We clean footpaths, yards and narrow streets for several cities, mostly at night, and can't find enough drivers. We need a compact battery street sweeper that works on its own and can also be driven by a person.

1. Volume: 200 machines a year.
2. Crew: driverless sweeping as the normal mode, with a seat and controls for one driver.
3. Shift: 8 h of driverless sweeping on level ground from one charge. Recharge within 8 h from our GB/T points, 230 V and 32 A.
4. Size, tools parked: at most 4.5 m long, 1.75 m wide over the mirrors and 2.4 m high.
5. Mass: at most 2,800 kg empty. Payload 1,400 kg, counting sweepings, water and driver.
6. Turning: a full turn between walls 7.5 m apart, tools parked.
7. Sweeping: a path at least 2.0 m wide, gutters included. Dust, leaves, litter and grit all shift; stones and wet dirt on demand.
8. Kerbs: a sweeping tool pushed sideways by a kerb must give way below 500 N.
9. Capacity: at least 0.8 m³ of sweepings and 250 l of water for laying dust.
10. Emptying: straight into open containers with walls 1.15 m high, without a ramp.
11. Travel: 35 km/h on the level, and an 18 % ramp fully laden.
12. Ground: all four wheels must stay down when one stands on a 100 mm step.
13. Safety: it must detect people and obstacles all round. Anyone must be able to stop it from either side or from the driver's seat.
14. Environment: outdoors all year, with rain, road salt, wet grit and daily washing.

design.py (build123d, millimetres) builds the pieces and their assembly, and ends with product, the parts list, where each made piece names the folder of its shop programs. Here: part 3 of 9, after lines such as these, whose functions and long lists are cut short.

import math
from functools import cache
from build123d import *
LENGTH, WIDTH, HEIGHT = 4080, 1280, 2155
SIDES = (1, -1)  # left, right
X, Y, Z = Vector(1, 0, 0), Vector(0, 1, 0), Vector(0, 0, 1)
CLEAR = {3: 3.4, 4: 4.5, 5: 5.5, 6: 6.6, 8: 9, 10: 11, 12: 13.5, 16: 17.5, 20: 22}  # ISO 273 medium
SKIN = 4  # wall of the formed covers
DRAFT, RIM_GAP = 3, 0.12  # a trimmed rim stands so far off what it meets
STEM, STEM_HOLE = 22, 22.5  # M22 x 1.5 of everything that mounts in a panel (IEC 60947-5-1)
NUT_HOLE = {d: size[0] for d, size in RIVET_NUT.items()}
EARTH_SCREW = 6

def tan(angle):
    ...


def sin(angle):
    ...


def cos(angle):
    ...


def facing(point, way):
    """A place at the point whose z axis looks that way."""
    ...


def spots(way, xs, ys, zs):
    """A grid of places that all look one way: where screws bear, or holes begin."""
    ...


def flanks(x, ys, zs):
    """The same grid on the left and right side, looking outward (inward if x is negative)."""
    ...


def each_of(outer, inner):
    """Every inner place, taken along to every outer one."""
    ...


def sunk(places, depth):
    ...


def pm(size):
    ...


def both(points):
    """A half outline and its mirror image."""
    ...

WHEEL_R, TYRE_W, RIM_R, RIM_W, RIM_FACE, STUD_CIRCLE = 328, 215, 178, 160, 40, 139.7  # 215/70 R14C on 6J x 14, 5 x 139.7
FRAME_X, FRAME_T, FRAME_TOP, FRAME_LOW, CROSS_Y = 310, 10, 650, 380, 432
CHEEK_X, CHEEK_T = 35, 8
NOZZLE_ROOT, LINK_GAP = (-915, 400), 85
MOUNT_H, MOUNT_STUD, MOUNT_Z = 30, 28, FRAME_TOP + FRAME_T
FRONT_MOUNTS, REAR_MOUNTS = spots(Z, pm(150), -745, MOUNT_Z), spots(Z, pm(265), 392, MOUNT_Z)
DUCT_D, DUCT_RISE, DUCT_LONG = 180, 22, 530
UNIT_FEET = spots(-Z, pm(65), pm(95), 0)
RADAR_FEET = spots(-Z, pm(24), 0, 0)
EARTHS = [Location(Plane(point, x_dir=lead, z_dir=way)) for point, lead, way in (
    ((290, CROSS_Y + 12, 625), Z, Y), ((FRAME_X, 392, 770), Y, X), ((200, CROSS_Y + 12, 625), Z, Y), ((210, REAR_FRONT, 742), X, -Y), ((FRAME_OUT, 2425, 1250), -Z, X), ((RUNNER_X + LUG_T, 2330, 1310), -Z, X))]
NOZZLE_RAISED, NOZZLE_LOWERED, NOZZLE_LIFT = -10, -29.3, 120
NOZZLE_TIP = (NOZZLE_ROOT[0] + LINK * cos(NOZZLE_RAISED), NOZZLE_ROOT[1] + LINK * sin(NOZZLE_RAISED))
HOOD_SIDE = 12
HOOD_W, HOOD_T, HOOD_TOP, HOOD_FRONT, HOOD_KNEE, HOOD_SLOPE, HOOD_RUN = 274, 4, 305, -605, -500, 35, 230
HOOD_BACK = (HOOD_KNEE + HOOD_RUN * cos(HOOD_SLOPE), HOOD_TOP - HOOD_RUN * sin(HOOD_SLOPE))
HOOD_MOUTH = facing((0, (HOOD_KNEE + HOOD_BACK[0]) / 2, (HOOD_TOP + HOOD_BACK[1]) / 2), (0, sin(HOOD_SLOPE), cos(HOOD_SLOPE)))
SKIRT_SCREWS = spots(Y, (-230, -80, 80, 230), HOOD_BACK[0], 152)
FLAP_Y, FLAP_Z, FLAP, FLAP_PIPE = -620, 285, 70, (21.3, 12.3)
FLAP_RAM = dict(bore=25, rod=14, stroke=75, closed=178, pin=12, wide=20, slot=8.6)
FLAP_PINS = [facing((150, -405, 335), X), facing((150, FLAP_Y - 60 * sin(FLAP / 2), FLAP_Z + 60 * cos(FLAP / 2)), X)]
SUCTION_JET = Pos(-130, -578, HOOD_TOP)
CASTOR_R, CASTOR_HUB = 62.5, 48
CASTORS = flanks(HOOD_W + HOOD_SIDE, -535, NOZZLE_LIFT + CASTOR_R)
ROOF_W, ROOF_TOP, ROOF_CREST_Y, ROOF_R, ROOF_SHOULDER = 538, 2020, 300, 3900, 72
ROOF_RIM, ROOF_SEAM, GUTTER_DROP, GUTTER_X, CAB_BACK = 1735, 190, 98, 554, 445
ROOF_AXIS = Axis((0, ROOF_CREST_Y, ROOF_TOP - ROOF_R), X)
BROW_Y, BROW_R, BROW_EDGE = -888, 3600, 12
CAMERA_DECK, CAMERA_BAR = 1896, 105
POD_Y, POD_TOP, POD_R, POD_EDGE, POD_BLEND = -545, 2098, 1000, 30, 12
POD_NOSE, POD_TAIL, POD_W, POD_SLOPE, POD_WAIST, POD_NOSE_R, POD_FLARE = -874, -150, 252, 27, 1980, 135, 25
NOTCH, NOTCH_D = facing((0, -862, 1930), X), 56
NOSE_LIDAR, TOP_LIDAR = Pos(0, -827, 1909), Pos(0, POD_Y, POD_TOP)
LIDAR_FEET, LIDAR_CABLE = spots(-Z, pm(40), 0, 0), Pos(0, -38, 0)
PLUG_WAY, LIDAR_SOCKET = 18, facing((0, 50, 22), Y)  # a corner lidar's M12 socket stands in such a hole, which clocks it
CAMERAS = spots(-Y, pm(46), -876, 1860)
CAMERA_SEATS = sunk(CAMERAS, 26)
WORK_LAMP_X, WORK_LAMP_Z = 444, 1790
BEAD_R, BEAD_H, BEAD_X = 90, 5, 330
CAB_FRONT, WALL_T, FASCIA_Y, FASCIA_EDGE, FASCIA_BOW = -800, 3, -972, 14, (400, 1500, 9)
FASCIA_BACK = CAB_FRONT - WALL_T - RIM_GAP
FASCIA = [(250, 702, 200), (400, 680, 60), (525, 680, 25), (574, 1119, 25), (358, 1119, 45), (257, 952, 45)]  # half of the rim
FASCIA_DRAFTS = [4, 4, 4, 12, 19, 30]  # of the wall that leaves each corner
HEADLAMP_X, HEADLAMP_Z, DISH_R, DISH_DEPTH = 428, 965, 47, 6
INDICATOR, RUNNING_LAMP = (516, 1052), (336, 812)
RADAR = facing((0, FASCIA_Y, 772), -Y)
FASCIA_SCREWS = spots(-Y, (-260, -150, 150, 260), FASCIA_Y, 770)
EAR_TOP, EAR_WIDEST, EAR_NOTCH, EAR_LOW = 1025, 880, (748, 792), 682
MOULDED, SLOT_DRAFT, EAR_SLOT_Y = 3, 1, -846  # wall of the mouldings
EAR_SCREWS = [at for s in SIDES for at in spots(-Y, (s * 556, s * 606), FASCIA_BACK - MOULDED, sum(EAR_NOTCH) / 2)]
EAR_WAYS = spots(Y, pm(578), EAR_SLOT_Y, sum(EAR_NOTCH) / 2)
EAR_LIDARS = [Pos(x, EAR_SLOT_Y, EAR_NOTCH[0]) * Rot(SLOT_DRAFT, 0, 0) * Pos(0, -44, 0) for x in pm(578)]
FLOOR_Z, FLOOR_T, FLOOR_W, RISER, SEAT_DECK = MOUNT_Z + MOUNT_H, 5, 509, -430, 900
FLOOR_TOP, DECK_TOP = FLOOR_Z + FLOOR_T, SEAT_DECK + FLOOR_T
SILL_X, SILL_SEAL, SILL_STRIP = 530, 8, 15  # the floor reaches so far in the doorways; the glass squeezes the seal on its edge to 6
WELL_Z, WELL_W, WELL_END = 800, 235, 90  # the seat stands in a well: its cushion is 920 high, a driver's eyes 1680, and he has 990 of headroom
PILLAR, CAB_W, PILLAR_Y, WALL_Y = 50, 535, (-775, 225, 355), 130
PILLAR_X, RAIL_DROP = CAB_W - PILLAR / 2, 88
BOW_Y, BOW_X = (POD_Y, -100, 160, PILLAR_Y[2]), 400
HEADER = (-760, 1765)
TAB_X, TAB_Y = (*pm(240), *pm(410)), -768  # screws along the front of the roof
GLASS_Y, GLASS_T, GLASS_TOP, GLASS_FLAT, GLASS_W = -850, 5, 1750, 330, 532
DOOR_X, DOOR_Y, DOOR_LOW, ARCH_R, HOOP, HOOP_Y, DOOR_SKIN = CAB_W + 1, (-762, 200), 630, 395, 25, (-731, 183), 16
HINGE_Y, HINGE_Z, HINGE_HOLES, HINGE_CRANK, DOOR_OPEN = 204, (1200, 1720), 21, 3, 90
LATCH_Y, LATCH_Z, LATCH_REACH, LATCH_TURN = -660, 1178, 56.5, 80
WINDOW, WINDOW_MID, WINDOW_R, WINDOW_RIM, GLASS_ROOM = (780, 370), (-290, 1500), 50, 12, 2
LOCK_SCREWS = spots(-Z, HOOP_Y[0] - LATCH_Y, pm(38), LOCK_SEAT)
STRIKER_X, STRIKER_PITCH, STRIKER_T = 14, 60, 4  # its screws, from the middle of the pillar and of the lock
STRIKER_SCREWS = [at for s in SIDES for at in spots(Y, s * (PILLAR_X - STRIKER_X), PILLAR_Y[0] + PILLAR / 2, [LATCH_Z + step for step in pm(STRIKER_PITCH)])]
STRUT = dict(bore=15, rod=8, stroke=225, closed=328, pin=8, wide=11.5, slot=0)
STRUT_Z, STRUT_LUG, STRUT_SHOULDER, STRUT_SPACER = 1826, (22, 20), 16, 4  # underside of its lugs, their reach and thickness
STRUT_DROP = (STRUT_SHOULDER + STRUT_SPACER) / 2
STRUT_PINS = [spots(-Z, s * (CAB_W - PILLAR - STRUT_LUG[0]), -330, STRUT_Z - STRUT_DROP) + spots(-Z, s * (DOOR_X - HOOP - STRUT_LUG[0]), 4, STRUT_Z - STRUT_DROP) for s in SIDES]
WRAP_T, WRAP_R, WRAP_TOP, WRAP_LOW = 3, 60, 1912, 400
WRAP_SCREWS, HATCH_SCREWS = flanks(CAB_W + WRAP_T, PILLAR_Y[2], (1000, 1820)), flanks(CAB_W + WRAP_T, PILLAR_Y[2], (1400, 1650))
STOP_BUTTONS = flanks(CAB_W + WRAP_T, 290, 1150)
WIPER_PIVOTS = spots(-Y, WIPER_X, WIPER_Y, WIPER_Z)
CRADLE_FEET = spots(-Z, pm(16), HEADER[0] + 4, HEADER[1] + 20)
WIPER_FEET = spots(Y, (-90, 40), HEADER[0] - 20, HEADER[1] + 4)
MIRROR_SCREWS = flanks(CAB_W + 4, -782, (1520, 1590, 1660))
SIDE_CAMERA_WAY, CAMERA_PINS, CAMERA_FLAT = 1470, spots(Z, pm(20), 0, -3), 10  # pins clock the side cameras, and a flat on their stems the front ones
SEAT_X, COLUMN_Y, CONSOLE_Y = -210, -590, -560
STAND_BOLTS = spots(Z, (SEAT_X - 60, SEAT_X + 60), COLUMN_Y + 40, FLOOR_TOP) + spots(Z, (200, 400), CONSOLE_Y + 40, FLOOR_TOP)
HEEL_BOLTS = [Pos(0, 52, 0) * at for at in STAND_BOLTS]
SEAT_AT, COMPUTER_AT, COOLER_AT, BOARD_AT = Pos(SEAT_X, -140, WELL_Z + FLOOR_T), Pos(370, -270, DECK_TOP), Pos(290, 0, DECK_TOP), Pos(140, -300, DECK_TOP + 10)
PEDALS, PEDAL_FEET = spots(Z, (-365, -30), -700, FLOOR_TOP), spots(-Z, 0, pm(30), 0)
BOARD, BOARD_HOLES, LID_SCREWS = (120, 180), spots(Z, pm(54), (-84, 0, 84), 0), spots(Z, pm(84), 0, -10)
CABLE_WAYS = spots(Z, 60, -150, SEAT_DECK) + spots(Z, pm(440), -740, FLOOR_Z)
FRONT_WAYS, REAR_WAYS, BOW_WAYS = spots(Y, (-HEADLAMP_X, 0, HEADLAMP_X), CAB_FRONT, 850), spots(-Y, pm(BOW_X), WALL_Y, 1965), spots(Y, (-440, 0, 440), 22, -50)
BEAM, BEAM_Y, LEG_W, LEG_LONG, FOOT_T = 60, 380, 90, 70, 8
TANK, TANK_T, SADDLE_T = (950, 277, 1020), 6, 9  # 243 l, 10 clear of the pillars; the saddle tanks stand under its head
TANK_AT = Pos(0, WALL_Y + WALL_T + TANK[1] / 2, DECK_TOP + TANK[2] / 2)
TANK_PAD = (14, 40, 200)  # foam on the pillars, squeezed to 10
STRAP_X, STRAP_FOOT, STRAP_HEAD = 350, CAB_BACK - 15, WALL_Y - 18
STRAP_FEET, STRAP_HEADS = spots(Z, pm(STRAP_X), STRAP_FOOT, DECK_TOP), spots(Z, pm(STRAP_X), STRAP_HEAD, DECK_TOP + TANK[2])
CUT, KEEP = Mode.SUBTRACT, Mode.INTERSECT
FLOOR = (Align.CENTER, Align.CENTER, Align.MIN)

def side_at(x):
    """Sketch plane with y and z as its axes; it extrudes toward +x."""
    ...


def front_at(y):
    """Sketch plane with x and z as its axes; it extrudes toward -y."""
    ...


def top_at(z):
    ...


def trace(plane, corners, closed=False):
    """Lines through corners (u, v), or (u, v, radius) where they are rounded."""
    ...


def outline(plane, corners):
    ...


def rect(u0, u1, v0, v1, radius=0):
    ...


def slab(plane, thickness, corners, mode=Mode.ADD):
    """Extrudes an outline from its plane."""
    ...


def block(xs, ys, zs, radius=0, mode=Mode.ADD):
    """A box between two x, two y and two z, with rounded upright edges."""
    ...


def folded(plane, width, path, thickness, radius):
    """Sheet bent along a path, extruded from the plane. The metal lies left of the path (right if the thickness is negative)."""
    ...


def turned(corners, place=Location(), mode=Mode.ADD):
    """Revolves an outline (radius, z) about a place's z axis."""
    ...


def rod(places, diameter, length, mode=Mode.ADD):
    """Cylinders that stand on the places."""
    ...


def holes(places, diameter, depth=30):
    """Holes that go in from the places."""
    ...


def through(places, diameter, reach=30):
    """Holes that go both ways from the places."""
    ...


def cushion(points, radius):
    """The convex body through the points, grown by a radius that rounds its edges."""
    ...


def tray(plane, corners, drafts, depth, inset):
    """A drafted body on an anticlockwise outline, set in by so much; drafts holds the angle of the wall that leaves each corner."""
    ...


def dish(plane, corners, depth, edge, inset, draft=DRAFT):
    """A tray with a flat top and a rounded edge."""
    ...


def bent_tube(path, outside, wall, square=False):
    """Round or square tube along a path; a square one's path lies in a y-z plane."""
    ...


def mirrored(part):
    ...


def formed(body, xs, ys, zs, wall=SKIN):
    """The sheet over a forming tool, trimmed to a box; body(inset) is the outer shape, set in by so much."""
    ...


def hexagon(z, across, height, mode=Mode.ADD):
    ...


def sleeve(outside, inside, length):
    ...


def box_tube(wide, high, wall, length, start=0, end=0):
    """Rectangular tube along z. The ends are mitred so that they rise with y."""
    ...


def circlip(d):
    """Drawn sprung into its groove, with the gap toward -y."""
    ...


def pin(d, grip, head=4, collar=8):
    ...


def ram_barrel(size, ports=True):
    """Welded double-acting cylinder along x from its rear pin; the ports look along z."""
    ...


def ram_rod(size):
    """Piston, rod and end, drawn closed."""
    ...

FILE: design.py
# ================================================================ suction nozzle
def make_nozzle_hood():
    with BuildPart() as hood:
        folded(side_at(-HOOD_W), 2 * HOOD_W, [(HOOD_FRONT, HOOD_TOP), (HOOD_KNEE, HOOD_TOP), HOOD_BACK, (HOOD_BACK[0], 138)], -HOOD_T, 5)
        through([HOOD_MOUTH], DUCT_D - 6, 10)
        through(SKIRT_SCREWS, NUT_HOLE[6], 8)
        through([SUCTION_JET], STEM_HOLE, 10)
        block((FLAP_PINS[1].position.X - 6, FLAP_PINS[1].position.X + 6), (FLAP_Y, HOOD_FRONT + 24), (0, HEIGHT), 3, CUT)  # the flap's lever swings in here
    return hood.part


@cache
def make_suction_jet():
    """It wets the air stream, so that the dust settles in the hopper."""
    with BuildPart() as jet:
        turned([(0, 0), (15, 0), (15, 8), (4, 10), (4, 24), (0, 24)])
        panel_stem(14)
        through([Location()], 3)
    return jet.part


@cache
def make_nozzle_side():
    with BuildPart() as side:
        slab(side_at(0), HOOD_SIDE, [(FLAP_Y - 22, 165, 10), (FLAP_Y + 25, NOZZLE_LIFT + 10, 30), (HOOD_BACK[0], NOZZLE_LIFT + 10), HOOD_BACK, (HOOD_KNEE, HOOD_TOP, 9), (FLAP_Y - 22, HOOD_TOP, 15)])
        through([facing((0, FLAP_Y, FLAP_Z), X), CASTORS[0] * Pos(0, 0, -HOOD_W)], 12)
    return side.part


@cache
def make_nozzle_cheek():
    y, z = NOZZLE_TIP
    with BuildPart() as cheek:
        slab(side_at(0), CHEEK_T, [(HOOD_FRONT + 8, HOOD_TOP), (HOOD_KNEE - 6, HOOD_TOP), (y + 25, z + LINK_GAP + 25, 22), (y - 25, z + LINK_GAP + 25, 22)])
        through(spots(X, 0, y, (z, z + LINK_GAP)), 20)
    return cheek.part


def make_flap_anchor():
    x, y, z = FLAP_PINS[0].position
    foot = lambda run: (HOOD_KNEE + run * cos(HOOD_SLOPE), HOOD_TOP - run * sin(HOOD_SLOPE))
    with BuildPart() as lug:
        slab(side_at(x - 4), 8, [foot(110), foot(175), (y + 14, z + 13, 11), (y - 13, z + 13, 11)])
        through(FLAP_PINS[:1], 12)
    return lug.part


def make_nozzle_skirt():
    with BuildPart() as skirt:
        slab(front_at(HOOD_BACK[0] + 6), 6, rect(*pm(HOOD_W), NOZZLE_LIFT + 3, 168, 4))
        through(SKIRT_SCREWS, CLEAR[6])
    return skirt.part


def make_skirt_strip():
    with BuildPart() as strip:
        slab(front_at(HOOD_BACK[0] + 9), 3, rect(*pm(HOOD_W - 5), 140, 164, 4))
        through(SKIRT_SCREWS, CLEAR[6])
    return strip.part


def make_flap_pipe():
    return sleeve(*FLAP_PIPE, 2 * HOOD_W - 1)


def make_flap_plate():
    with BuildPart() as plate:
        folded(side_at(2 - HOOD_W), 2 * HOOD_W - 4, [(FLAP_Y - 2, FLAP_Z - FLAP_PIPE[0] / 2), (FLAP_Y - 2, 200), (FLAP_Y + 16, 168)], 4, 5)
    return plate.part


def make_flap_lever():
    x, y, z = FLAP_PINS[1].position
    with BuildPart() as lever:
        slab(side_at(x - 4), 8, [(FLAP_Y + 7.5, FLAP_Z + 7), (y + 4, z + 16, 10), (y - 17, z + 2, 10), (FLAP_Y - 10, FLAP_Z - 2)])
        through([facing((x, FLAP_Y, FLAP_Z), X)], FLAP_PIPE[0])
        through(FLAP_PINS[1:], 12)
    return lever.part


def make_flap_barrel():
    return ram_barrel(FLAP_RAM)


def make_flap_rod():
    return ram_rod(FLAP_RAM)


@cache
def make_flap_pin():
    return pin(12, FLAP_RAM["wide"])


@cache
def make_circlip_12():
    return circlip(12)


CASTOR = "rubber wheel 125 x 36 on ball bearings with spacer sleeve 12 x 48, 200 kg"


@cache
def make_castor_sleeve():
    with BuildPart() as part:
        turned([(6.2, 0), (14, 0), (14, 4), (10, 4), (10, 40), (14, 40), (14, CASTOR_HUB), (6.2, CASTOR_HUB)])
    return part.part


@cache
def make_castor_wheel():
    with BuildPart() as wheel:
        turned([(10.05, 4.2), (20, 4.2), (24, 14), (42, 14), (46, 4.2), (CASTOR_R, 4.2, 8), (CASTOR_R, 39.8, 8), (46, 39.8), (42, 30), (24, 30), (20, 39.8), (10.05, 39.8)])
    return wheel.part

# ================================================================ roof
def on_roof(x, y, drop=0):
    """A place so far under the roof's top, looking out of it."""
    radius = ROOF_R - drop
    way = Vector(0, y - ROOF_CREST_Y, math.sqrt(radius**2 - (y - ROOF_CREST_Y) ** 2))
    return facing(ROOF_AXIS.position + way + X * x, way)


def on_brow(x, z):
    """A place on the cone that is the roof's front."""
    radius = BROW_R - (z - ROOF_RIM) * tan(DRAFT)
    reach = math.sqrt(radius**2 - x**2)
    return facing((x, BROW_Y + BROW_R - reach, z), (x, -reach, radius * tan(DRAFT)))


WORK_LAMPS = [on_brow(x, WORK_LAMP_Z) for x in pm(WORK_LAMP_X)]
WIPER_NUTS, WIPER_BOSS = [on_brow(x, 1765) for x in pm(115)], 21


def roof_vault(inset, back, gutter):
    """The roof's section with its shoulders, and gutters over the doors, swept along its arc."""
    top, ledge, wall = ROOF_R - inset, ROOF_R - GUTTER_DROP - inset, lambda r: ROOF_W - 5 + (ROOF_R - r) * 0.08 - inset
    flank = [(wall(ledge), ledge, 12 + inset), (600 - inset, ledge, 20 - inset), (630 - inset, ledge - 300)] if gutter else [(wall(ledge - 300), ledge - 300)]
    with BuildPart() as vault:
        section = outline(Plane(ROOF_AXIS.position, x_dir=X, z_dir=-Y), both([(wall(top), top, ROOF_SHOULDER - inset), *flank]))
        add(Solid.revolve(section.rotate(ROOF_AXIS, -4), 25, ROOF_AXIS))
        split(bisect_by=Plane((0, back - inset, ROOF_TOP - GUTTER_DROP), z_dir=(0, 1, tan(DRAFT))), keep=Keep.BOTTOM)
    return vault.part


def pod_plan(inset, z):
    """The pod's outline at a height: a round nose, flanks that lean in, a blunt tail."""
    lean = (z - POD_WAIST) * tan(POD_SLOPE) + inset / cos(POD_SLOPE)
    radius = POD_NOSE_R - (z - POD_WAIST) * 0.4 - inset
    apex = POD_NOSE + (z - POD_WAIST) * tan(DRAFT) + inset - radius * (1 / sin(POD_FLARE) - 1)
    return both([(0, apex, radius), (POD_W - lean, apex + (POD_W - lean) / tan(POD_FLARE), 360 - lean), (POD_W - lean, POD_TAIL - lean, 115 - lean)])


def pod(inset):
    with BuildPart() as body:
        loft([outline(top_at(z), pod_plan(inset, z)) for z in (ROOF_RIM + 60, POD_TOP + 20)], ruled=True)
        with Locations(Location((0, POD_Y, POD_TOP + 4 - POD_R), (90, 0, 90))):
            Sphere(POD_R - inset, mode=KEEP)
        fillet(body.faces().filter_by(GeomType.SPHERE).sort_by(Axis.Z)[-1].edges(), POD_EDGE - inset)
        split(bisect_by=top_at(POD_TOP - inset), keep=Keep.BOTTOM)  # seat of the top lidar
    return body.part


def bead(x, y, along, bow, half, inset):
    """A stiffening bead that rises from the roof and runs out at both ends."""
    at = on_roof(x, y, BEAD_R - BEAD_H)
    up = at.z_axis.direction
    way = (along - up * along.dot(up)).normalized()
    hub, turn = Axis(at.position - up * bow, up.cross(way)), math.degrees(half / bow)
    add(Solid.revolve(Face(Wire.make_circle(BEAD_R - inset, Plane(at.position, x_dir=-up, z_dir=way))).rotate(hub, -turn), 2 * turn, hub))


@cache
def roof_body(inset):
    with BuildPart() as body:
        add(roof_vault(inset, ROOF_SEAM + 35, True))
        slab(front_at(-760), 180, both([(CAMERA_BAR + 70 - inset * 1.16, CAMERA_DECK - 120), (CAMERA_BAR - inset * 0.58, CAMERA_DECK - inset, 20 - inset)]))
        fillet(body.edges(Select.NEW).filter_by(GeomType.LINE, reverse=True), 22 + inset)
        add(pod(inset))
        fillet(body.edges(Select.NEW), POD_BLEND + inset)
        turned([(0, -60), (BROW_R - inset + 60 * tan(DRAFT), -60), (BROW_R - inset - 400 * tan(DRAFT), 400), (0, 400)], Pos(0, BROW_Y + BROW_R, ROOF_RIM) * Rot(0, 0, 90), KEEP)
        brow = body.faces().filter_by(GeomType.CONE).sort_by(Axis.Y)[0]
        fillet(brow.edges().filter_by_position(Axis.Z, ROOF_RIM - 59, HEIGHT), BROW_EDGE - inset)
        for x in pm(BEAD_X):
            bead(x, -60, Y, 2300, 270, inset)
        bead(0, 50, X, 5000, 270, inset)
    return body.part


TAB_SCREWS = [on_roof(x, TAB_Y) for x in TAB_X]
ROOF_SCREWS = [on_roof(x, y) for y in BOW_Y[:3] for x in pm(BOW_X)] + TAB_SCREWS
BEACON_AT, ANTENNA_AT = (on_roof(x, BOW_Y[3]) for x in pm(BOW_X))


def make_roof_cap():
    with BuildPart() as cap:
        formed(roof_body, pm(GUTTER_X), (BROW_Y - 10, ROOF_SEAM), (ROOF_RIM, HEIGHT))
        through([NOTCH], NOTCH_D, 200)
        for at, d in ROOF_HOLES:
            through([at], d, 16)
    return cap.part


ROOF_HOLES = [(at, d) for places, d in ((ROOF_SCREWS, CLEAR[8]), (each_of([TOP_LIDAR], LIDAR_FEET), CLEAR[6]), ([TOP_LIDAR * LIDAR_CABLE], 14), (CAMERAS, 16), (WORK_LAMPS, STEM_HOLE), (sunk(WIPER_PIVOTS, 8), 14), (WIPER_NUTS, NUT_HOLE[6])) for at in places]


@cache
def rear_cap_body(inset):
    with BuildPart() as body:
        add(roof_vault(inset, CAB_BACK + 8, False))
        split(bisect_by=Plane((0, ROOF_SEAM - 35 + inset, ROOF_TOP), z_dir=(0, 1, -tan(DRAFT))), keep=Keep.TOP)
        split(bisect_by=top_at(WRAP_TOP - 30 - inset), keep=Keep.TOP)
        fillet(body.faces().sort_by(Axis.Y)[-1].edges().filter_by_position(Axis.Z, WRAP_TOP - 25, HEIGHT), 35 - inset)
    return body.part


REAR_CAP_HOLES = [(BEACON_AT, CLEAR[8]), (ANTENNA_AT, CLEAR[8])]


def make_rear_cap():
    with BuildPart() as cap:
        formed(rear_cap_body, pm(GUTTER_X), (ROOF_SEAM + 3, CAB_BACK + 20), (WRAP_TOP + 2, HEIGHT))
        for at, d in REAR_CAP_HOLES:
            through([at], d, 16)
    return cap.part


def make_sensor_carrier():
    foot, shelf = HEADER[1] + 20, NOSE_LIDAR.position.Z - 2
    with BuildPart() as carrier:
        folded(side_at(-68), 136, [(HEADER[0] + 18, foot), (HEADER[0] - 20, foot), (HEADER[0] - 20, shelf - 4), (-846, shelf - 4), (-846, 1838)], -4, 5)
        through(CRADLE_FEET, CLEAR[6], 6)
        through([NOSE_LIDAR], CLEAR[6], 10)
        with BuildPart(mode=CUT):
            rod(sunk(CAMERA_SEATS, 8), STEM_HOLE, 16)
            for at in CAMERA_SEATS:
                slab(Plane(at).offset(-8), 16, rect(CAMERA_FLAT + 0.15, STEM, *pm(STEM)), CUT)
        through(sunk(CAMERAS, 96), PLUG_WAY, 8)
    return carrier.part


def make_notch_liner():
    floor = NOSE_LIDAR.position.Z
    with BuildPart() as liner:
        folded(side_at(-110), 220, [(BROW_Y, floor), (-784, floor), (-784, floor + NOTCH_D - 4), (-826, floor + NOTCH_D - 4)], -2, 2)
        slab(top_at(0), HEIGHT, both([(0, -905, 130), (110, -805), (110, 0)]), KEEP)
        through([NOSE_LIDAR], CLEAR[6], 10)
        through([NOSE_LIDAR * LIDAR_SOCKET], PLUG_WAY, 12)
    return liner.part


@cache
def make_camera():
    with BuildPart() as camera:
        turned([(0, 0), (14, 0), (14, 12), (7.5, 12), (7.5, 31), (5, 31), (0, 33)])
        panel_stem(24)
        block((CAMERA_FLAT, STEM), pm(STEM), (-24, 0), mode=CUT)
    return camera.part


def make_top_lidar():
    high = HEIGHT - POD_TOP
    with BuildPart() as lidar:
        turned([(0, 0), (70, 0), (70, 8), (68.5, 8), (68.5, high - 10), (70, high - 10), (70, high, 6), (0, high)])
        holes(LIDAR_FEET, 6, 14)
    return lidar.part


@cache
def make_corner_lidar():
    with BuildPart() as lidar:
        turned([(0, 0), (38, 0), (38, 6), (37, 6), (37, 36), (38, 36), (38, 42, 3), (0, 42)])
        rod(sunk([LIDAR_SOCKET], 20), PLUG_WAY - 0.6, 20)
        holes([facing((0, 0, 0), -Z)], 6, 12)
    return lidar.part


def panel_stem(length):
    rod([Pos(0, 0, -length)], STEM, length)


@cache
def make_panel_nut():
    with BuildPart() as nut:
        hexagon(-6, 28, 6)
        through([Location()], STEM)
    return nut.part


WORK_LAMP = "oval LED work lamp 24 V 12 W, M22 stem"


def oval(z, a, b, high, mode=Mode.ADD):
    with BuildSketch(top_at(z)) as face:
        Ellipse(a, b)
    extrude(face.sketch, amount=high, mode=mode)


@cache
def make_work_lamp():
    with BuildPart() as lamp:
        oval(0, 39, 29, 8)
        oval(3, 34, 24, 8, CUT)
        panel_stem(20)
    return lamp.part


@cache
def make_work_lamp_lens():
    with BuildPart() as lens:
        oval(3, 34, 24, 7)
        fillet(lens.edges().sort_by(Axis.Z)[-1], 3)
    return lens.part


BEACON = "amber LED beacon 24 V 18 W, M8 stud"


def roof_stud():
    rod([Pos(0, 0, -20)], 8, 20)


def make_beacon_base():
    with BuildPart() as base:
        turned([(0, 0), (54, 0), (54, 22, 4), (0, 22)])
        roof_stud()
    return base.part


def make_beacon_dome():
    with BuildPart() as dome:
        turned([(50, 22), (47, 100, 12), (0, 100), (0, 97), (44, 97, 10), (47, 22)])
    return dome.part


def make_antenna():
    with BuildPart() as antenna:
        turned([(0, 0), (50, 0), (48, 12, 6), (20, 20, 40), (0, 20)])
        roof_stud()
    return antenna.part


def make_wiper_cover():
    low, top, front, half = 1725, 1800, -912, 140
    with BuildPart() as cover:
        for inset, mode in ((0, Mode.ADD), (3, CUT)):
            add(cushion([(s * (half - 8 - lean), y, z) for s in SIDES for y, lean in ((front + 8, 3), (BROW_Y + 30, 0)) for z in (low - 20, top - 8 - lean)], 8 - inset), mode=mode)
        rod(sunk(WIPER_NUTS, 3), 18, 40)
        through(WIPER_NUTS, CLEAR[6], 40)
        rod(sunk(WIPER_NUTS, -WIPER_BOSS), 11.5, 20, CUT)
        block(pm(half + 5), (front, BROW_Y + 12), (low, top), mode=KEEP)
        turned([(0, -60), (BROW_R + 0.03 + 60 * tan(DRAFT), -60), (BROW_R + 0.03 - 400 * tan(DRAFT), 400), (0, 400)], Pos(0, BROW_Y + BROW_R, ROOF_RIM) * Rot(0, 0, 90), CUT)
    return cover.part


# ================================================================ fascia
def on_fascia(x, z, depth=0):
    """A place on the bowed part of the fascia's front."""
    corner, radius, angle = FASCIA_BOW
    run = abs(x) - corner + radius * tan(angle / 2)
    reach = math.sqrt(radius**2 - run**2)
    return facing((x, FASCIA_Y + radius - reach, z), (math.copysign(run, x), -reach, 0)) * Pos(0, 0, -depth)


HEADLAMPS = [on_fascia(x, HEADLAMP_Z, DISH_DEPTH) for x in pm(HEADLAMP_X)]
INDICATORS, RUNNING_LAMPS = ([on_fascia(s * x, z, 0) for s in SIDES] for x, z in (INDICATOR, RUNNING_LAMP))


@cache
def fascia_walls(inset):
    return tray(front_at(FASCIA_BACK), both(FASCIA), FASCIA_DRAFTS + FASCIA_DRAFTS[-2::-1] + FASCIA_DRAFTS[:1], FASCIA_BACK - FASCIA_Y + 5, inset)


@cache
def fascia_body(inset):
    corner, radius, angle = FASCIA_BOW
    with BuildPart() as body:
        add(fascia_walls(inset))
        knee = corner - inset * tan(angle / 2)
        slab(top_at(0), HEIGHT, both([(knee, FASCIA_Y + inset, radius - inset), (knee + 300, FASCIA_Y + inset + 300 * tan(angle)), (knee + 300, 0)]), KEEP)
        fillet(body.edges(Select.NEW), FASCIA_EDGE - inset)
        for at in HEADLAMPS:
            floor = DISH_R + inset * tan(10)
            turned([(0, -inset), (floor, -inset), (floor + 12 / tan(20), 12 - inset), (0, 12 - inset)], at, CUT)
    return body.part


FASCIA_HOLES = [(at, d) for places, d in ((HEADLAMPS + INDICATORS + RUNNING_LAMPS, STEM_HOLE), (FASCIA_SCREWS, CLEAR[6]), (each_of([RADAR], RADAR_FEET), CLEAR[8]), ([RADAR], 18)) for at in places]


def make_fascia():
    with BuildPart() as fascia:
        formed(fascia_body, pm(WIDTH), (FASCIA_Y - 10, FASCIA_BACK), (0, HEIGHT))
        for at, d in FASCIA_HOLES:
            through([at], d, 16)
    return fascia.part


def screw_well(place, inset):
    """A drafted well in a moulding, for a screw that bears on the place."""
    turned([(0, -inset), (8 + inset, -inset), (8 + inset + 200 * tan(1), 200), (0, 200)], place, CUT)


def lidar_slot(face, back, low, high, inset):
    """Side view of the drafted pocket out of which a lidar looks."""
    way = math.copysign(1, face - back)
    spread = abs(face - back) * tan(SLOT_DRAFT)
    return [(back - way * inset, low - inset, 3 + inset), (face, low - inset - spread), (face, high + inset + spread), (back - way * inset, high + inset, 3 + inset)]


@cache
def ear_body(inset):
    """The fascia's raised right corner, with the slot out of which a lidar looks."""
    r, back, face, edge = FASCIA_EDGE, FASCIA_BACK + 25, FASCIA_Y + 30, WIDTH / 2 - FASCIA_EDGE
    shell = [(520, back, EAR_TOP + 30), (edge, back, EAR_WIDEST), (edge - 16, back, EAR_LOW + r), (470, back, EAR_LOW + r), (edge - 2, -880, EAR_WIDEST - 3), (edge - 18, -895, EAR_LOW + r + 6),
             (520, face + 10, EAR_TOP - 10), (edge - 42, face + 8, EAR_WIDEST), (edge - 52, face + 6, EAR_LOW + r + 9), (485, face, EAR_LOW + r + 9)]
    with BuildPart() as body:
        add(cushion([(-x, y, z) for x, y, z in shell], r - inset))
        block(pm(WIDTH), (FASCIA_Y, FASCIA_BACK), (0, HEIGHT), mode=KEEP)
        slab(side_at(-WIDTH), 2 * WIDTH, lidar_slot(FASCIA_Y, EAR_SLOT_Y, *EAR_NOTCH, inset), CUT)
        for at in EAR_SCREWS[2:]:
            screw_well(at, inset)
    return body.part


@cache
def ear_shell():
    with BuildPart() as shell:
        add(ear_body(0))
        add(ear_body(MOULDED), mode=CUT)
        add(fascia_walls(-0.6), mode=CUT)
        through(EAR_SCREWS, CLEAR[6], MOULDED)
        through(EAR_WAYS, PLUG_WAY, 10)
    return shell.part


def lidar_holes(place, drop):
    """For a lidar's screw, and in the wall below for the driver; both are drilled from underneath."""
    under = place * Rot(180, 0, 0)
    return [(under * Pos(0, 0, drop), 14, drop - 20), (under * Pos(0, 0, 10), CLEAR[6], 12)]


def drilled(shell, table):
    with BuildPart() as part:
        add(shell)
        for at, d, depth in table:
            holes([at], d, depth)
    return part.part


EAR_HOLES = [lidar_holes(at, 75) for at in EAR_LIDARS]
EAR_GATES = spots(-Z, pm(570), FASCIA_BACK, EAR_LOW + 1.5)


def make_left_ear():
    return mirrored(make_right_ear())


def make_right_ear():
    return drilled(ear_shell(), EAR_HOLES[1])


HEADLAMP = "round LED projector headlamp 88 with position ring and two aiming screws, 24 V 30 W, M22 stem"


@cache
def make_headlamp():
    with BuildPart() as lamp:
        turned([(0, 0), (44, 0), (44, 4), (27, 4), (27, 14), (22, 14), (14, 22, 20), (0, 22)])
        panel_stem(24)
    return lamp.part


@cache
def make_headlamp_ring():
    with BuildPart() as part:
        turned([(27, 4), (44, 4), (44, 16, 5), (27, 16, 3)])
    return part.part


def oval_lamp(a, b):
    with BuildPart() as lamp:
        oval(0, a, b, 3)
        oval(3, a - 3, b - 3, 3)
        panel_stem(18)
    return lamp.part


@cache
def make_front_indicator():
    return oval_lamp(26, 15)


@cache
def make_running_lamp():
    return oval_lamp(39, 24)


@cache
def make_radar():
    with BuildPart() as radar:
        block(pm(34), pm(31), (0, 18), 5)
        holes(RADAR_FEET, 8, 12)
    return radar.part


def make_radar_surround():
    with BuildPart() as surround:
        loft([outline(top_at(z), rect(*pm(85 - shy), *pm(46 - shy), 8)) for z, shy in ((0, 0), (16, 5))])
        block(pm(34.3), pm(31.3), (0, 16), 5, CUT)
        for s in SIDES:
            block((s * 38, s * 76), pm(36), (0, 13), 4, CUT)
    return surround.part


# ================================================================ cab cage
def make_floor_pan():
    with BuildPart() as pan:
        folded(side_at(-SILL_X), 2 * SILL_X, [(CAB_FRONT, FLOOR_Z), (RISER, FLOOR_Z), (RISER, SEAT_DECK), (CAB_BACK - 1, SEAT_DECK)], FLOOR_T, 5)
        block((SEAT_X - WELL_W, SEAT_X + WELL_W), (RISER - 10, WELL_END), (WELL_Z + FLOOR_T, DECK_TOP), mode=CUT)
        for s in SIDES:
            for y0, y1 in ((CAB_FRONT, PILLAR_Y[0] + PILLAR / 2), (PILLAR_Y[1] - PILLAR / 2, CAB_BACK)):
                block((s * (CAB_W - PILLAR), s * CAB_W), (y0, y1), (FLOOR_Z, DECK_TOP), mode=CUT)
        through(sunk(FRONT_MOUNTS, -MOUNT_H), CLEAR[10])
        through(STAND_BOLTS + HEEL_BOLTS + STRAP_FEET, NUT_HOLE[8])
        through(each_of([COMPUTER_AT, COOLER_AT], UNIT_FEET) + each_of(PEDALS, PEDAL_FEET), CLEAR[8])
        through(each_of([BOARD_AT], BOARD_HOLES), 3)
        through(each_of([BOARD_AT], LID_SCREWS), NUT_HOLE[6])
        for x in pm(135):  # the air conditioner draws and blows outside air here
            slab(Plane(COOLER_AT * Pos(x, 0, -FLOOR_T)), FLOOR_T, rect(*pm(42), *pm(85), 15), CUT)
        through(CABLE_WAYS, 50)
    return pan.part


@cache
def make_seat_well():
    left, right, floor = SEAT_X - WELL_W, SEAT_X + WELL_W, WELL_Z + FLOOR_T
    with BuildPart() as well:
        folded(front_at(WELL_END), WELL_END - RISER, [(left, SEAT_DECK), (left, floor), (right, floor), (right, SEAT_DECK)], -FLOOR_T, 5)
        block(pm(WIDTH), (RISER, RISER + 6), (SEAT_DECK - 6, SEAT_DECK), mode=CUT)
        through(each_of([SEAT_AT], UNIT_FEET), CLEAR[8])
    return well.part


@cache
def make_well_back():
    with BuildPart() as back:
        slab(front_at(WELL_END + WALL_T), WALL_T, rect(SEAT_X - WELL_W - FLOOR_T, SEAT_X + WELL_W + FLOOR_T, WELL_Z, SEAT_DECK, 3))
    return back.part


@cache
def make_sill_seal():
    with BuildPart() as seal:
        floor, riser, deck = FLOOR_TOP - SILL_STRIP, RISER - FLOOR_T + SILL_STRIP, DECK_TOP - SILL_STRIP
        folded(side_at(-SILL_SEAL / 2), SILL_SEAL, [(PILLAR_Y[0] + PILLAR / 2, floor), (riser, floor), (riser, deck), (PILLAR_Y[1] - PILLAR / 2 - 2, deck)], SILL_STRIP, 5)
    return seal.part


def make_floor_beam():
    return box_tube(BEAM, BEAM, 4, 2 * FLOOR_W)


@cache
def make_cab_leg():
    with BuildPart() as leg:
        slab(side_at(0), 6, rect(*pm(LEG_LONG / 2), FOOT_T, SEAT_DECK - BEAM - FLOOR_Z))
        through(spots(X, 0, 0, EARTHS[1].position.Z - FLOOR_Z), EARTH_SCREW)
    return leg.part


@cache
def make_cab_foot():
    with BuildPart() as foot:
        block(pm(LEG_W / 2 + 5), pm(LEG_LONG / 2 + 2), (0, FOOT_T), 4)
        through([Location()], CLEAR[10])
    return foot.part

@cache
def make_rubber_mount():
    with BuildPart() as mount:
        turned([(0, -MOUNT_STUD), (5, -MOUNT_STUD), (5, 0), (35, 0), (35, MOUNT_H), (5, MOUNT_H), (5, MOUNT_H + MOUNT_STUD), (0, MOUNT_H + MOUNT_STUD)])
    return mount.part


def pillar(k, foot):
    """A pillar from its foot up to the roof rail, drilled right through for rivet nuts, so that it serves both sides."""
    top = on_roof(0, PILLAR_Y[k], RAIL_DROP + PILLAR + 0.1)
    lean = math.degrees(math.asin(-top.z_axis.direction.Y))
    screws = (MIRROR_SCREWS[:3], spots(X, 0, HINGE_Y + HINGE_HOLES, [z + step for z in HINGE_Z for step in pm(25)]), WRAP_SCREWS[:2] + HATCH_SCREWS[:2])[k]
    with BuildPart() as post:
        add(box_tube(PILLAR, PILLAR, 3, top.position.Z - foot, end=lean))
        through([facing((0, at.position.Y - PILLAR_Y[k], at.position.Z - foot), X) for at in screws], NUT_HOLE[6])
        if not k:
            through(spots(X, 0, 0, SIDE_CAMERA_WAY - foot), PLUG_WAY)
            holes(spots(Y, pm(STRIKER_X), PILLAR / 2, [at.position.Z - foot for at in STRIKER_SCREWS[:2]]), NUT_HOLE[6], 4)  # the door seal covers the outer pair
    return post.part


@cache
def make_front_pillar():
    return pillar(0, FLOOR_Z)


@cache
def make_hinge_pillar():
    return pillar(1, SEAT_DECK)


@cache
def make_rear_pillar():
    return pillar(2, SEAT_DECK)


def rail_path():
    a, b, c, d = (on_roof(0, y, RAIL_DROP + PILLAR / 2) for y in (-760, -200, 375, 375))
    return Wire([Edge.make_line(a.position - a.y_axis.direction * 32, a.position), Edge.make_three_point_arc(a.position, b.position, c.position), Edge.make_line(c.position, d.position + d.y_axis.direction * 8)])


@cache
def make_roof_rail():
    return bent_tube(rail_path(), PILLAR, 3, square=True)


HEADER_AT = facing((PILLAR - CAB_W, *HEADER), X)


def make_header():
    with BuildPart() as header:
        add(box_tube(40, 40, 3, 2 * (CAB_W - PILLAR)))
        through([HEADER_AT.inverse() * at for at in WIPER_FEET + CRADLE_FEET], CLEAR[6], 50)
    return header.part


@cache
def make_roof_tab():
    with BuildPart() as tab:
        seat, back = on_roof(0, TAB_Y) * Pos(0, 0, -SKIN - 0.3), HEADER[0] + 23
        tip, slope = (seat * Pos(0, -16, 0)).position, seat.y_axis.direction
        folded(side_at(-15), 30, [(back, HEADER[1] - 12), (back, tip.Z + (back - tip.Y) * slope.Z / slope.Y), (tip.Y, tip.Z)], 3, 3)
        through([seat], NUT_HOLE[8], 6)
    return tab.part


@cache
def make_roof_bow():
    deep = RAIL_DROP - SKIN - 0.3
    with BuildPart() as bow:
        folded(side_at(-CAB_W), 2 * CAB_W, [(22, -deep), (22, 0), (-22, 0)], 4, 4)
        slab(front_at(30), 60, both([(525, -deep), (525, 14 - deep), (455, -14), (455, 0)]), KEEP)
        through(spots(Z, pm(BOW_X), 0, 0), NUT_HOLE[8], 6)
        through(BOW_WAYS, 30, 6)
    return bow.part


BOWS = sunk([on_roof(0, y) for y in BOW_Y], SKIN + 0.3)
LIDAR_FOOT = on_roof(0, POD_Y) * Pos(0, 0, -SKIN - 0.3)


def make_lidar_post():
    return box_tube(40, 30, 3, POD_TOP - SKIN - 4.3 - LIDAR_FOOT.position.Z, start=math.degrees(math.asin(-LIDAR_FOOT.z_axis.direction.Y)))


def make_lidar_plate():
    with BuildPart() as plate:
        Cylinder(55, 4, align=FLOOR)
        through(LIDAR_FEET, CLEAR[6])
        through([LIDAR_CABLE], 14)
    return plate.part


def make_front_wall():
    with BuildPart() as wall:
        slab(front_at(CAB_FRONT), WALL_T, both([(621, FLOOR_Z, 10), (638, EAR_WIDEST + 4, 14), (560, 1012, 20), (560, 1112, 20), (362, 1112, 40), (261, 945, 40)]))
        through(EAR_SCREWS, NUT_HOLE[6])
        through(EAR_WAYS, PLUG_WAY, 60)
        through(FRONT_WAYS, 30)
    return wall.part


@cache
def make_fascia_bracket():
    z, tab = FASCIA_SCREWS[0].position.Z, FASCIA_Y + SKIN + 0.3
    with BuildPart() as bracket:
        folded(side_at(-75), 150, [(tab, z + 22), (tab, z - 25), (CAB_FRONT - WALL_T, z - 25)], 3, 4)
        through(spots(Y, pm(55), tab, z), NUT_HOLE[6])
    return bracket.part


def make_rear_wall():
    with BuildPart() as wall:
        folded(top_at(DECK_TOP), 1100, both([(-FLOOR_W, PILLAR_Y[1] - PILLAR / 2), (-FLOOR_W, WALL_Y)]), WALL_T, 4)
        slab(front_at(CAB_BACK), 400, both([(CAB_W, DECK_TOP), (CAB_W, 1870), (478, 1870), (478, 1965), (440, 2004)]), KEEP)
        for x in pm(STRAP_X):  # the tank straps pass here
            slab(front_at(WALL_Y + 10), 20, rect(x - 15.3, x + 15.3, DECK_TOP + TANK[2] - 0.7, DECK_TOP + TANK[2] + 2.7), CUT)
        through(REAR_WAYS, 30)
    return wall.part


@cache
def make_strap_lug():
    with BuildPart() as lug:
        slab(top_at(-FRAME_T), FRAME_T, both([(25, WALL_Y - STRAP_HEAD), (15, -15, 8)]))
        through([Location()], 8)
    return lug.part


def tank_body(size, inset):
    """A rotationally moulded tank about its middle."""
    with BuildPart() as body:
        Box(*(v - 2 * inset for v in size))
        fillet(body.edges(), 25 - inset)
    return body.part


def main_tank(inset):
    reach, radius = TANK[2] / 2 - 110, 120 + inset
    with BuildPart() as body:
        add(tank_body(TANK, inset))
        for at in spots(Z, (-240, -80, 80, 240), pm(TANK[1] / 2 + 114), 0):  # flutes that stiffen the broad faces
            turned([(0, -reach - radius), (radius, -reach - radius, radius), (radius, reach + radius, radius), (0, reach + radius)], at, CUT)
        for at in spots(Y, pm(160), 0, (-290, -20, 250)):  # tunnels that tie them together
            half = TANK[1] / 2 - inset
            turned([(0, -half - 5), (39, -half - 5), (39, -half), (28 + inset, -half, 8 - inset), (22 + inset, 0), (28 + inset, half, 8 - inset), (39, half), (39, half + 5), (0, half + 5)], at, CUT)
    return body.part


# filler, outlet, its own vent, the saddle tanks' vent, and an overflow narrower than the filler
TANK_PORTS = [(facing((-280, TANK[1] / 2, 52 - TANK[2] / 2), Y), 40), (facing((150, TANK[1] / 2, 45 - TANK[2] / 2), Y), 16), *((at, 16) for at in spots(Z, pm(25), -10, TANK[2] / 2)),
              (facing((160, TANK[1] / 2, 345), Y), 32)]
OVERFLOW_RISE = 18


def hollow_tank(body, ports, wall=TANK_T):
    with BuildPart() as tank:
        add(body(0))
        add(body(wall), mode=CUT)
        for at, d in ports:
            through([at], d, 12)
    return tank.part


def make_water_tank():
    return hollow_tank(main_tank, TANK_PORTS)


def make_filler_cap():
    with BuildPart() as cap:
        turned([(0, -12), (19, -12), (21, -9), (21, 0), (26, 0), (26, 14, 3), (0, 14)])
    return cap.part


@cache
def make_tank_outlet():
    with BuildPart() as outlet:
        turned([(4, -10), (7.5, -10), (8.6, -8), (8.6, 0), (12, 0), (12, 3), (5.5, 3), (5.5, 16), (4, 16)])
    return outlet.part


@cache
def make_tank_overflow():
    spout = facing((0, 0, OVERFLOW_RISE), -Y)
    with BuildPart() as elbow:
        turned([(0, -10), (15.5, -10), (16.6, -8), (16.6, 0), (21, 0), (21, 3), (16, 3), (16, 33, 6), (0, 33)])
        rod([spout], 28, 45)
        rod([spout], 24, 45, CUT)
        holes([facing((0, 0, -10), -Z)], 24, 38)
    return elbow.part


@cache
def make_tank_strap():
    back, top = TANK_AT.position.Y + TANK[1] / 2, DECK_TOP + TANK[2]
    with BuildPart() as strap:
        folded(side_at(-15), 30, [(STRAP_HEAD - 14, top), (back, top, 20), (back, DECK_TOP), (CAB_BACK - 2, DECK_TOP)], 2, 2)
        through([Pos(-STRAP_X, 0, 0) * at for at in (STRAP_FEET[0], STRAP_HEADS[0])], CLEAR[8])
    return strap.part


@cache
def make_tank_pad():
    with BuildPart() as pad:
        Box(*TANK_PAD)
    return pad.part


def arch(y):
    """Cuts a wheel arch out of a side panel."""
    through([facing((0, y, WHEEL_R), X)], 2 * ARCH_R, WIDTH)


def hinge_places(side):
    """Each hinge has its pin along z, the fixed leaf toward +x, and its seat on y = 0 below -y."""
    return [Location(Plane((side * (CAB_W + WRAP_T), HINGE_Y, z), x_dir=Y, z_dir=Z * side)) for z in HINGE_Z]


FIXED_HOLES, MOVING_HOLES = spots(-Y, HINGE_HOLES, 0, pm(25)), spots(-Y, -HINGE_HOLES, -HINGE_CRANK, pm(25))
HINGE_PIN = Pos(0, -14, 0)


def make_cab_back():
    with BuildPart() as back:
        folded(top_at(WRAP_LOW), WRAP_TOP - WRAP_LOW, both([(-CAB_W, HINGE_Y + 3), (-CAB_W, CAB_BACK)]), WRAP_T, WRAP_R)
        slab(side_at(-WIDTH), 2 * WIDTH, [(0, WRAP_LOW), (CAB_BACK - WRAP_R - 2, WRAP_LOW), (CAB_BACK - WRAP_R - 2, 440), (335, 565, 350), (HINGE_Y, 672), (0, 672)], CUT)
        slab(front_at(CAB_BACK + 10), 20, rect(*pm(335), 0, 985, 40), CUT)
        slab(side_at(-WIDTH), 2 * WIDTH, rect(258, 326, 1420, 1630, 15), CUT)  # way to the stop button and the roof cables
        through(WRAP_SCREWS + HATCH_SCREWS + each_of(hinge_places(1) + hinge_places(-1), FIXED_HOLES), CLEAR[6], 10)
        through(STOP_BUTTONS, STEM_HOLE, 10)
    return back.part


@cache
def make_pillar_cover():
    with BuildPart() as hatch:
        slab(side_at(0), 2, rect(245, 378, 1370, 1680, 22))
        through(HATCH_SCREWS[:2], CLEAR[6], WIDTH)
    return hatch.part


STOP = "emergency stop button 40 mm, two NC contacts, M22"


@cache
def make_stop_button():
    with BuildPart() as button:
        turned([(0, 8), (12, 8), (12, 18), (20, 20), (20, 30, 5), (0, 33)])
    return button.part


@cache
def make_stop_switch():
    with BuildPart() as switch:
        turned([(0, 0), (28, 0), (28, 2), (15, 3), (15, 8), (0, 8)])
        panel_stem(40)
    return switch.part


# ================================================================ glazing and doors
def screen_plan(front, back):
    """The windscreen's plan between two depths behind its outer face."""
    turn, radius = 19, 420
    line = lambda d: [(GLASS_W, GLASS_Y + d / cos(turn) + (GLASS_W - GLASS_FLAT - radius * tan(turn / 2)) * tan(turn) * 0.93), (GLASS_FLAT + (radius - d) * tan(turn / 2), GLASS_Y + d, radius - d)]
    return both(line(front)) + both(line(back))[::-1]


SCREEN = "curved laminated windscreen with black moulded surround"


def make_windscreen():
    with BuildPart() as glass:
        slab(top_at(900), GLASS_TOP - 900, screen_plan(0, GLASS_T))
        add(fascia_body(-2), mode=CUT)
    return glass.part


def make_screen_surround():
    with BuildPart() as surround:
        slab(top_at(900), GLASS_TOP - 900, screen_plan(GLASS_T, 60))
        slab(top_at(0), HEIGHT, both([(GLASS_FLAT, GLASS_Y + 12), (CAB_W - PILLAR - 12, GLASS_Y + 42), (CAB_W - PILLAR, 0)]), CUT)
        block(pm(WIDTH), (CAB_FRONT, 0), (0, HEIGHT), mode=CUT)
        slab(front_at(CAB_FRONT), 100, both([(243, 952, 40), (348, 1134, 50), (CAB_W - PILLAR - 3, 1138, 25), (CAB_W - PILLAR - 3, ROOF_RIM - 12, 30)]), CUT)
        add(fascia_body(-2), mode=CUT)
    return surround.part


WINDOWS = flanks(DOOR_X + GLASS_T, *WINDOW_MID)


def window(grow):
    return rect(*pm(WINDOW[0] / 2 + grow), *pm(WINDOW[1] / 2 + grow), WINDOW_R + grow)


@cache
def make_window_frame():
    """Its flange is bonded to the door glass."""
    with BuildPart() as frame:
        slab(top_at(0), 3, window(WINDOW_RIM))
        slab(top_at(-GLASS_T - 3), GLASS_T + 3, window(0))
        slab(top_at(-10), 20, window(-WINDOW_RIM), CUT)
        slab(top_at(-GLASS_T), 4, window(-WINDOW_RIM / 2 + GLASS_ROOM), CUT)  # the pane's groove
    return frame.part


@cache
def make_window_pane():
    with BuildPart() as pane:
        slab(top_at(-GLASS_T), 4, window(-WINDOW_RIM / 2))
    return pane.part


@cache
def make_door_glass():
    """The fibre gaskets and sleeves that keep hinges and latch off the glass are left off"""
    with BuildPart() as glass:
        slab(side_at(-GLASS_T / 2), GLASS_T, rect(*DOOR_Y, DOOR_LOW, ROOF_TOP, 30))
        rod([facing(ROOF_AXIS.position - X * 10, X)], 2 * (ROOF_R - GUTTER_DROP - SKIN - 4), 20, KEEP)
        arch(0)
        through(spots(X, 0, HINGE_Y - HINGE_HOLES, [z + step for z in HINGE_Z for step in pm(25)]), 8.5)
        through(spots(X, 0, LATCH_Y, LATCH_Z), STEM_HOLE)
        slab(Plane.YZ.offset(-GLASS_T).shift_origin((-GLASS_T, *WINDOW_MID)), 2 * GLASS_T, window(GLASS_ROOM), CUT)
    return glass.part


HOOP_PATH = trace(side_at(0), [(HOOP_Y[1], 930), (HOOP_Y[1], 1862, 90), (-280, 1824, 1500), (HOOP_Y[0], 1721, 90), (HOOP_Y[0], 720)])
BRACE_Z, BRACE_RISE = 850, 15
BRACE_LONG = (HOOP_Y[1] - HOOP_Y[0] - HOOP) / cos(BRACE_RISE)


@cache
def make_door_hoop():
    with BuildPart() as hoop:
        add(bent_tube(HOOP_PATH, HOOP, 3, square=True))
        through(spots(X, 0, HOOP_Y[0], [LATCH_Z + at.position.Y for at in LOCK_SCREWS]), NUT_HOLE[8])
        through(spots(X, 0, HINGE_Y - HINGE_HOLES, [z + step for z in HINGE_Z for step in pm(25)]), NUT_HOLE[6])
    return hoop.part


@cache
def make_door_brace():
    return box_tube(HOOP, HOOP, 3, BRACE_LONG, -BRACE_RISE, -BRACE_RISE)


def door_skin_body(side, inset):
    corners = [(-612, DOOR_LOW + 2, 25), (-268, DOOR_LOW + 2, 25), (-22, 778, ARCH_R), (DOOR_Y[1] - 8, 682, 18), (DOOR_Y[1] - 8, 1085, 22), (-612, 857, 45)]
    body = dish(side_at(0), corners, DOOR_SKIN, 13, inset, 8)
    return body if side > 0 else body.mirror(Plane.YZ)


def door_skin(side):
    with BuildPart() as skin:
        formed(lambda inset: door_skin_body(side, inset), (0, side * 30), pm(LENGTH), (0, HEIGHT))
    return skin.part


def make_left_door_skin():
    return door_skin(1)


def make_right_door_skin():
    return door_skin(-1)


@cache
def make_door_seal():
    """The hoop squeezes it to 6.5. It goes on under the roof rail and down the hinge pillar, which is not drawn"""
    y = PILLAR_Y[0] + PILLAR / 2
    with BuildPart() as seal:
        block(pm(7.5), (y, y + 9), (725, 1620))
    return seal.part


STRUT_NAME = "gas spring with eyes 8/18, stroke 225, length 553, 260 N"


@cache
def make_strut_tube():
    return ram_barrel(STRUT, ports=False)


@cache
def make_strut_rod():
    return ram_rod(STRUT)


@cache
def make_strut_screw():
    with BuildPart() as screw:
        turned([(0, -STRUT_SHOULDER - 11), (3, -STRUT_SHOULDER - 11), (3, -STRUT_SHOULDER), (3.99, -STRUT_SHOULDER), (3.99, 0), (6.5, 0), (6.5, 5.5), (0, 5.5)])
        hexagon(2, 4, 4, CUT)
    return screw.part


@cache
def make_strut_spacer():
    return sleeve(14, 8.2, STRUT_SPACER)


@cache
def make_strut_lug():
    reach, thick = STRUT_LUG
    with BuildPart() as lug:
        block(pm(15), pm(thick / 2), (0, reach + 12))
        through(spots(Y, 0, 0, reach), 6)
    return lug.part


STRUT_LUGS = [[Location(Plane(at.position + Vector(s * STRUT_LUG[0], 0, STRUT_DROP + STRUT_LUG[1] / 2), x_dir=Y, z_dir=-X * s)) for at in pins] for s, pins in zip(SIDES, STRUT_PINS)]


HINGE = "cranked surface hinge 80 x 64 with 90 degree stop and 5 N m of friction, M6 holes"
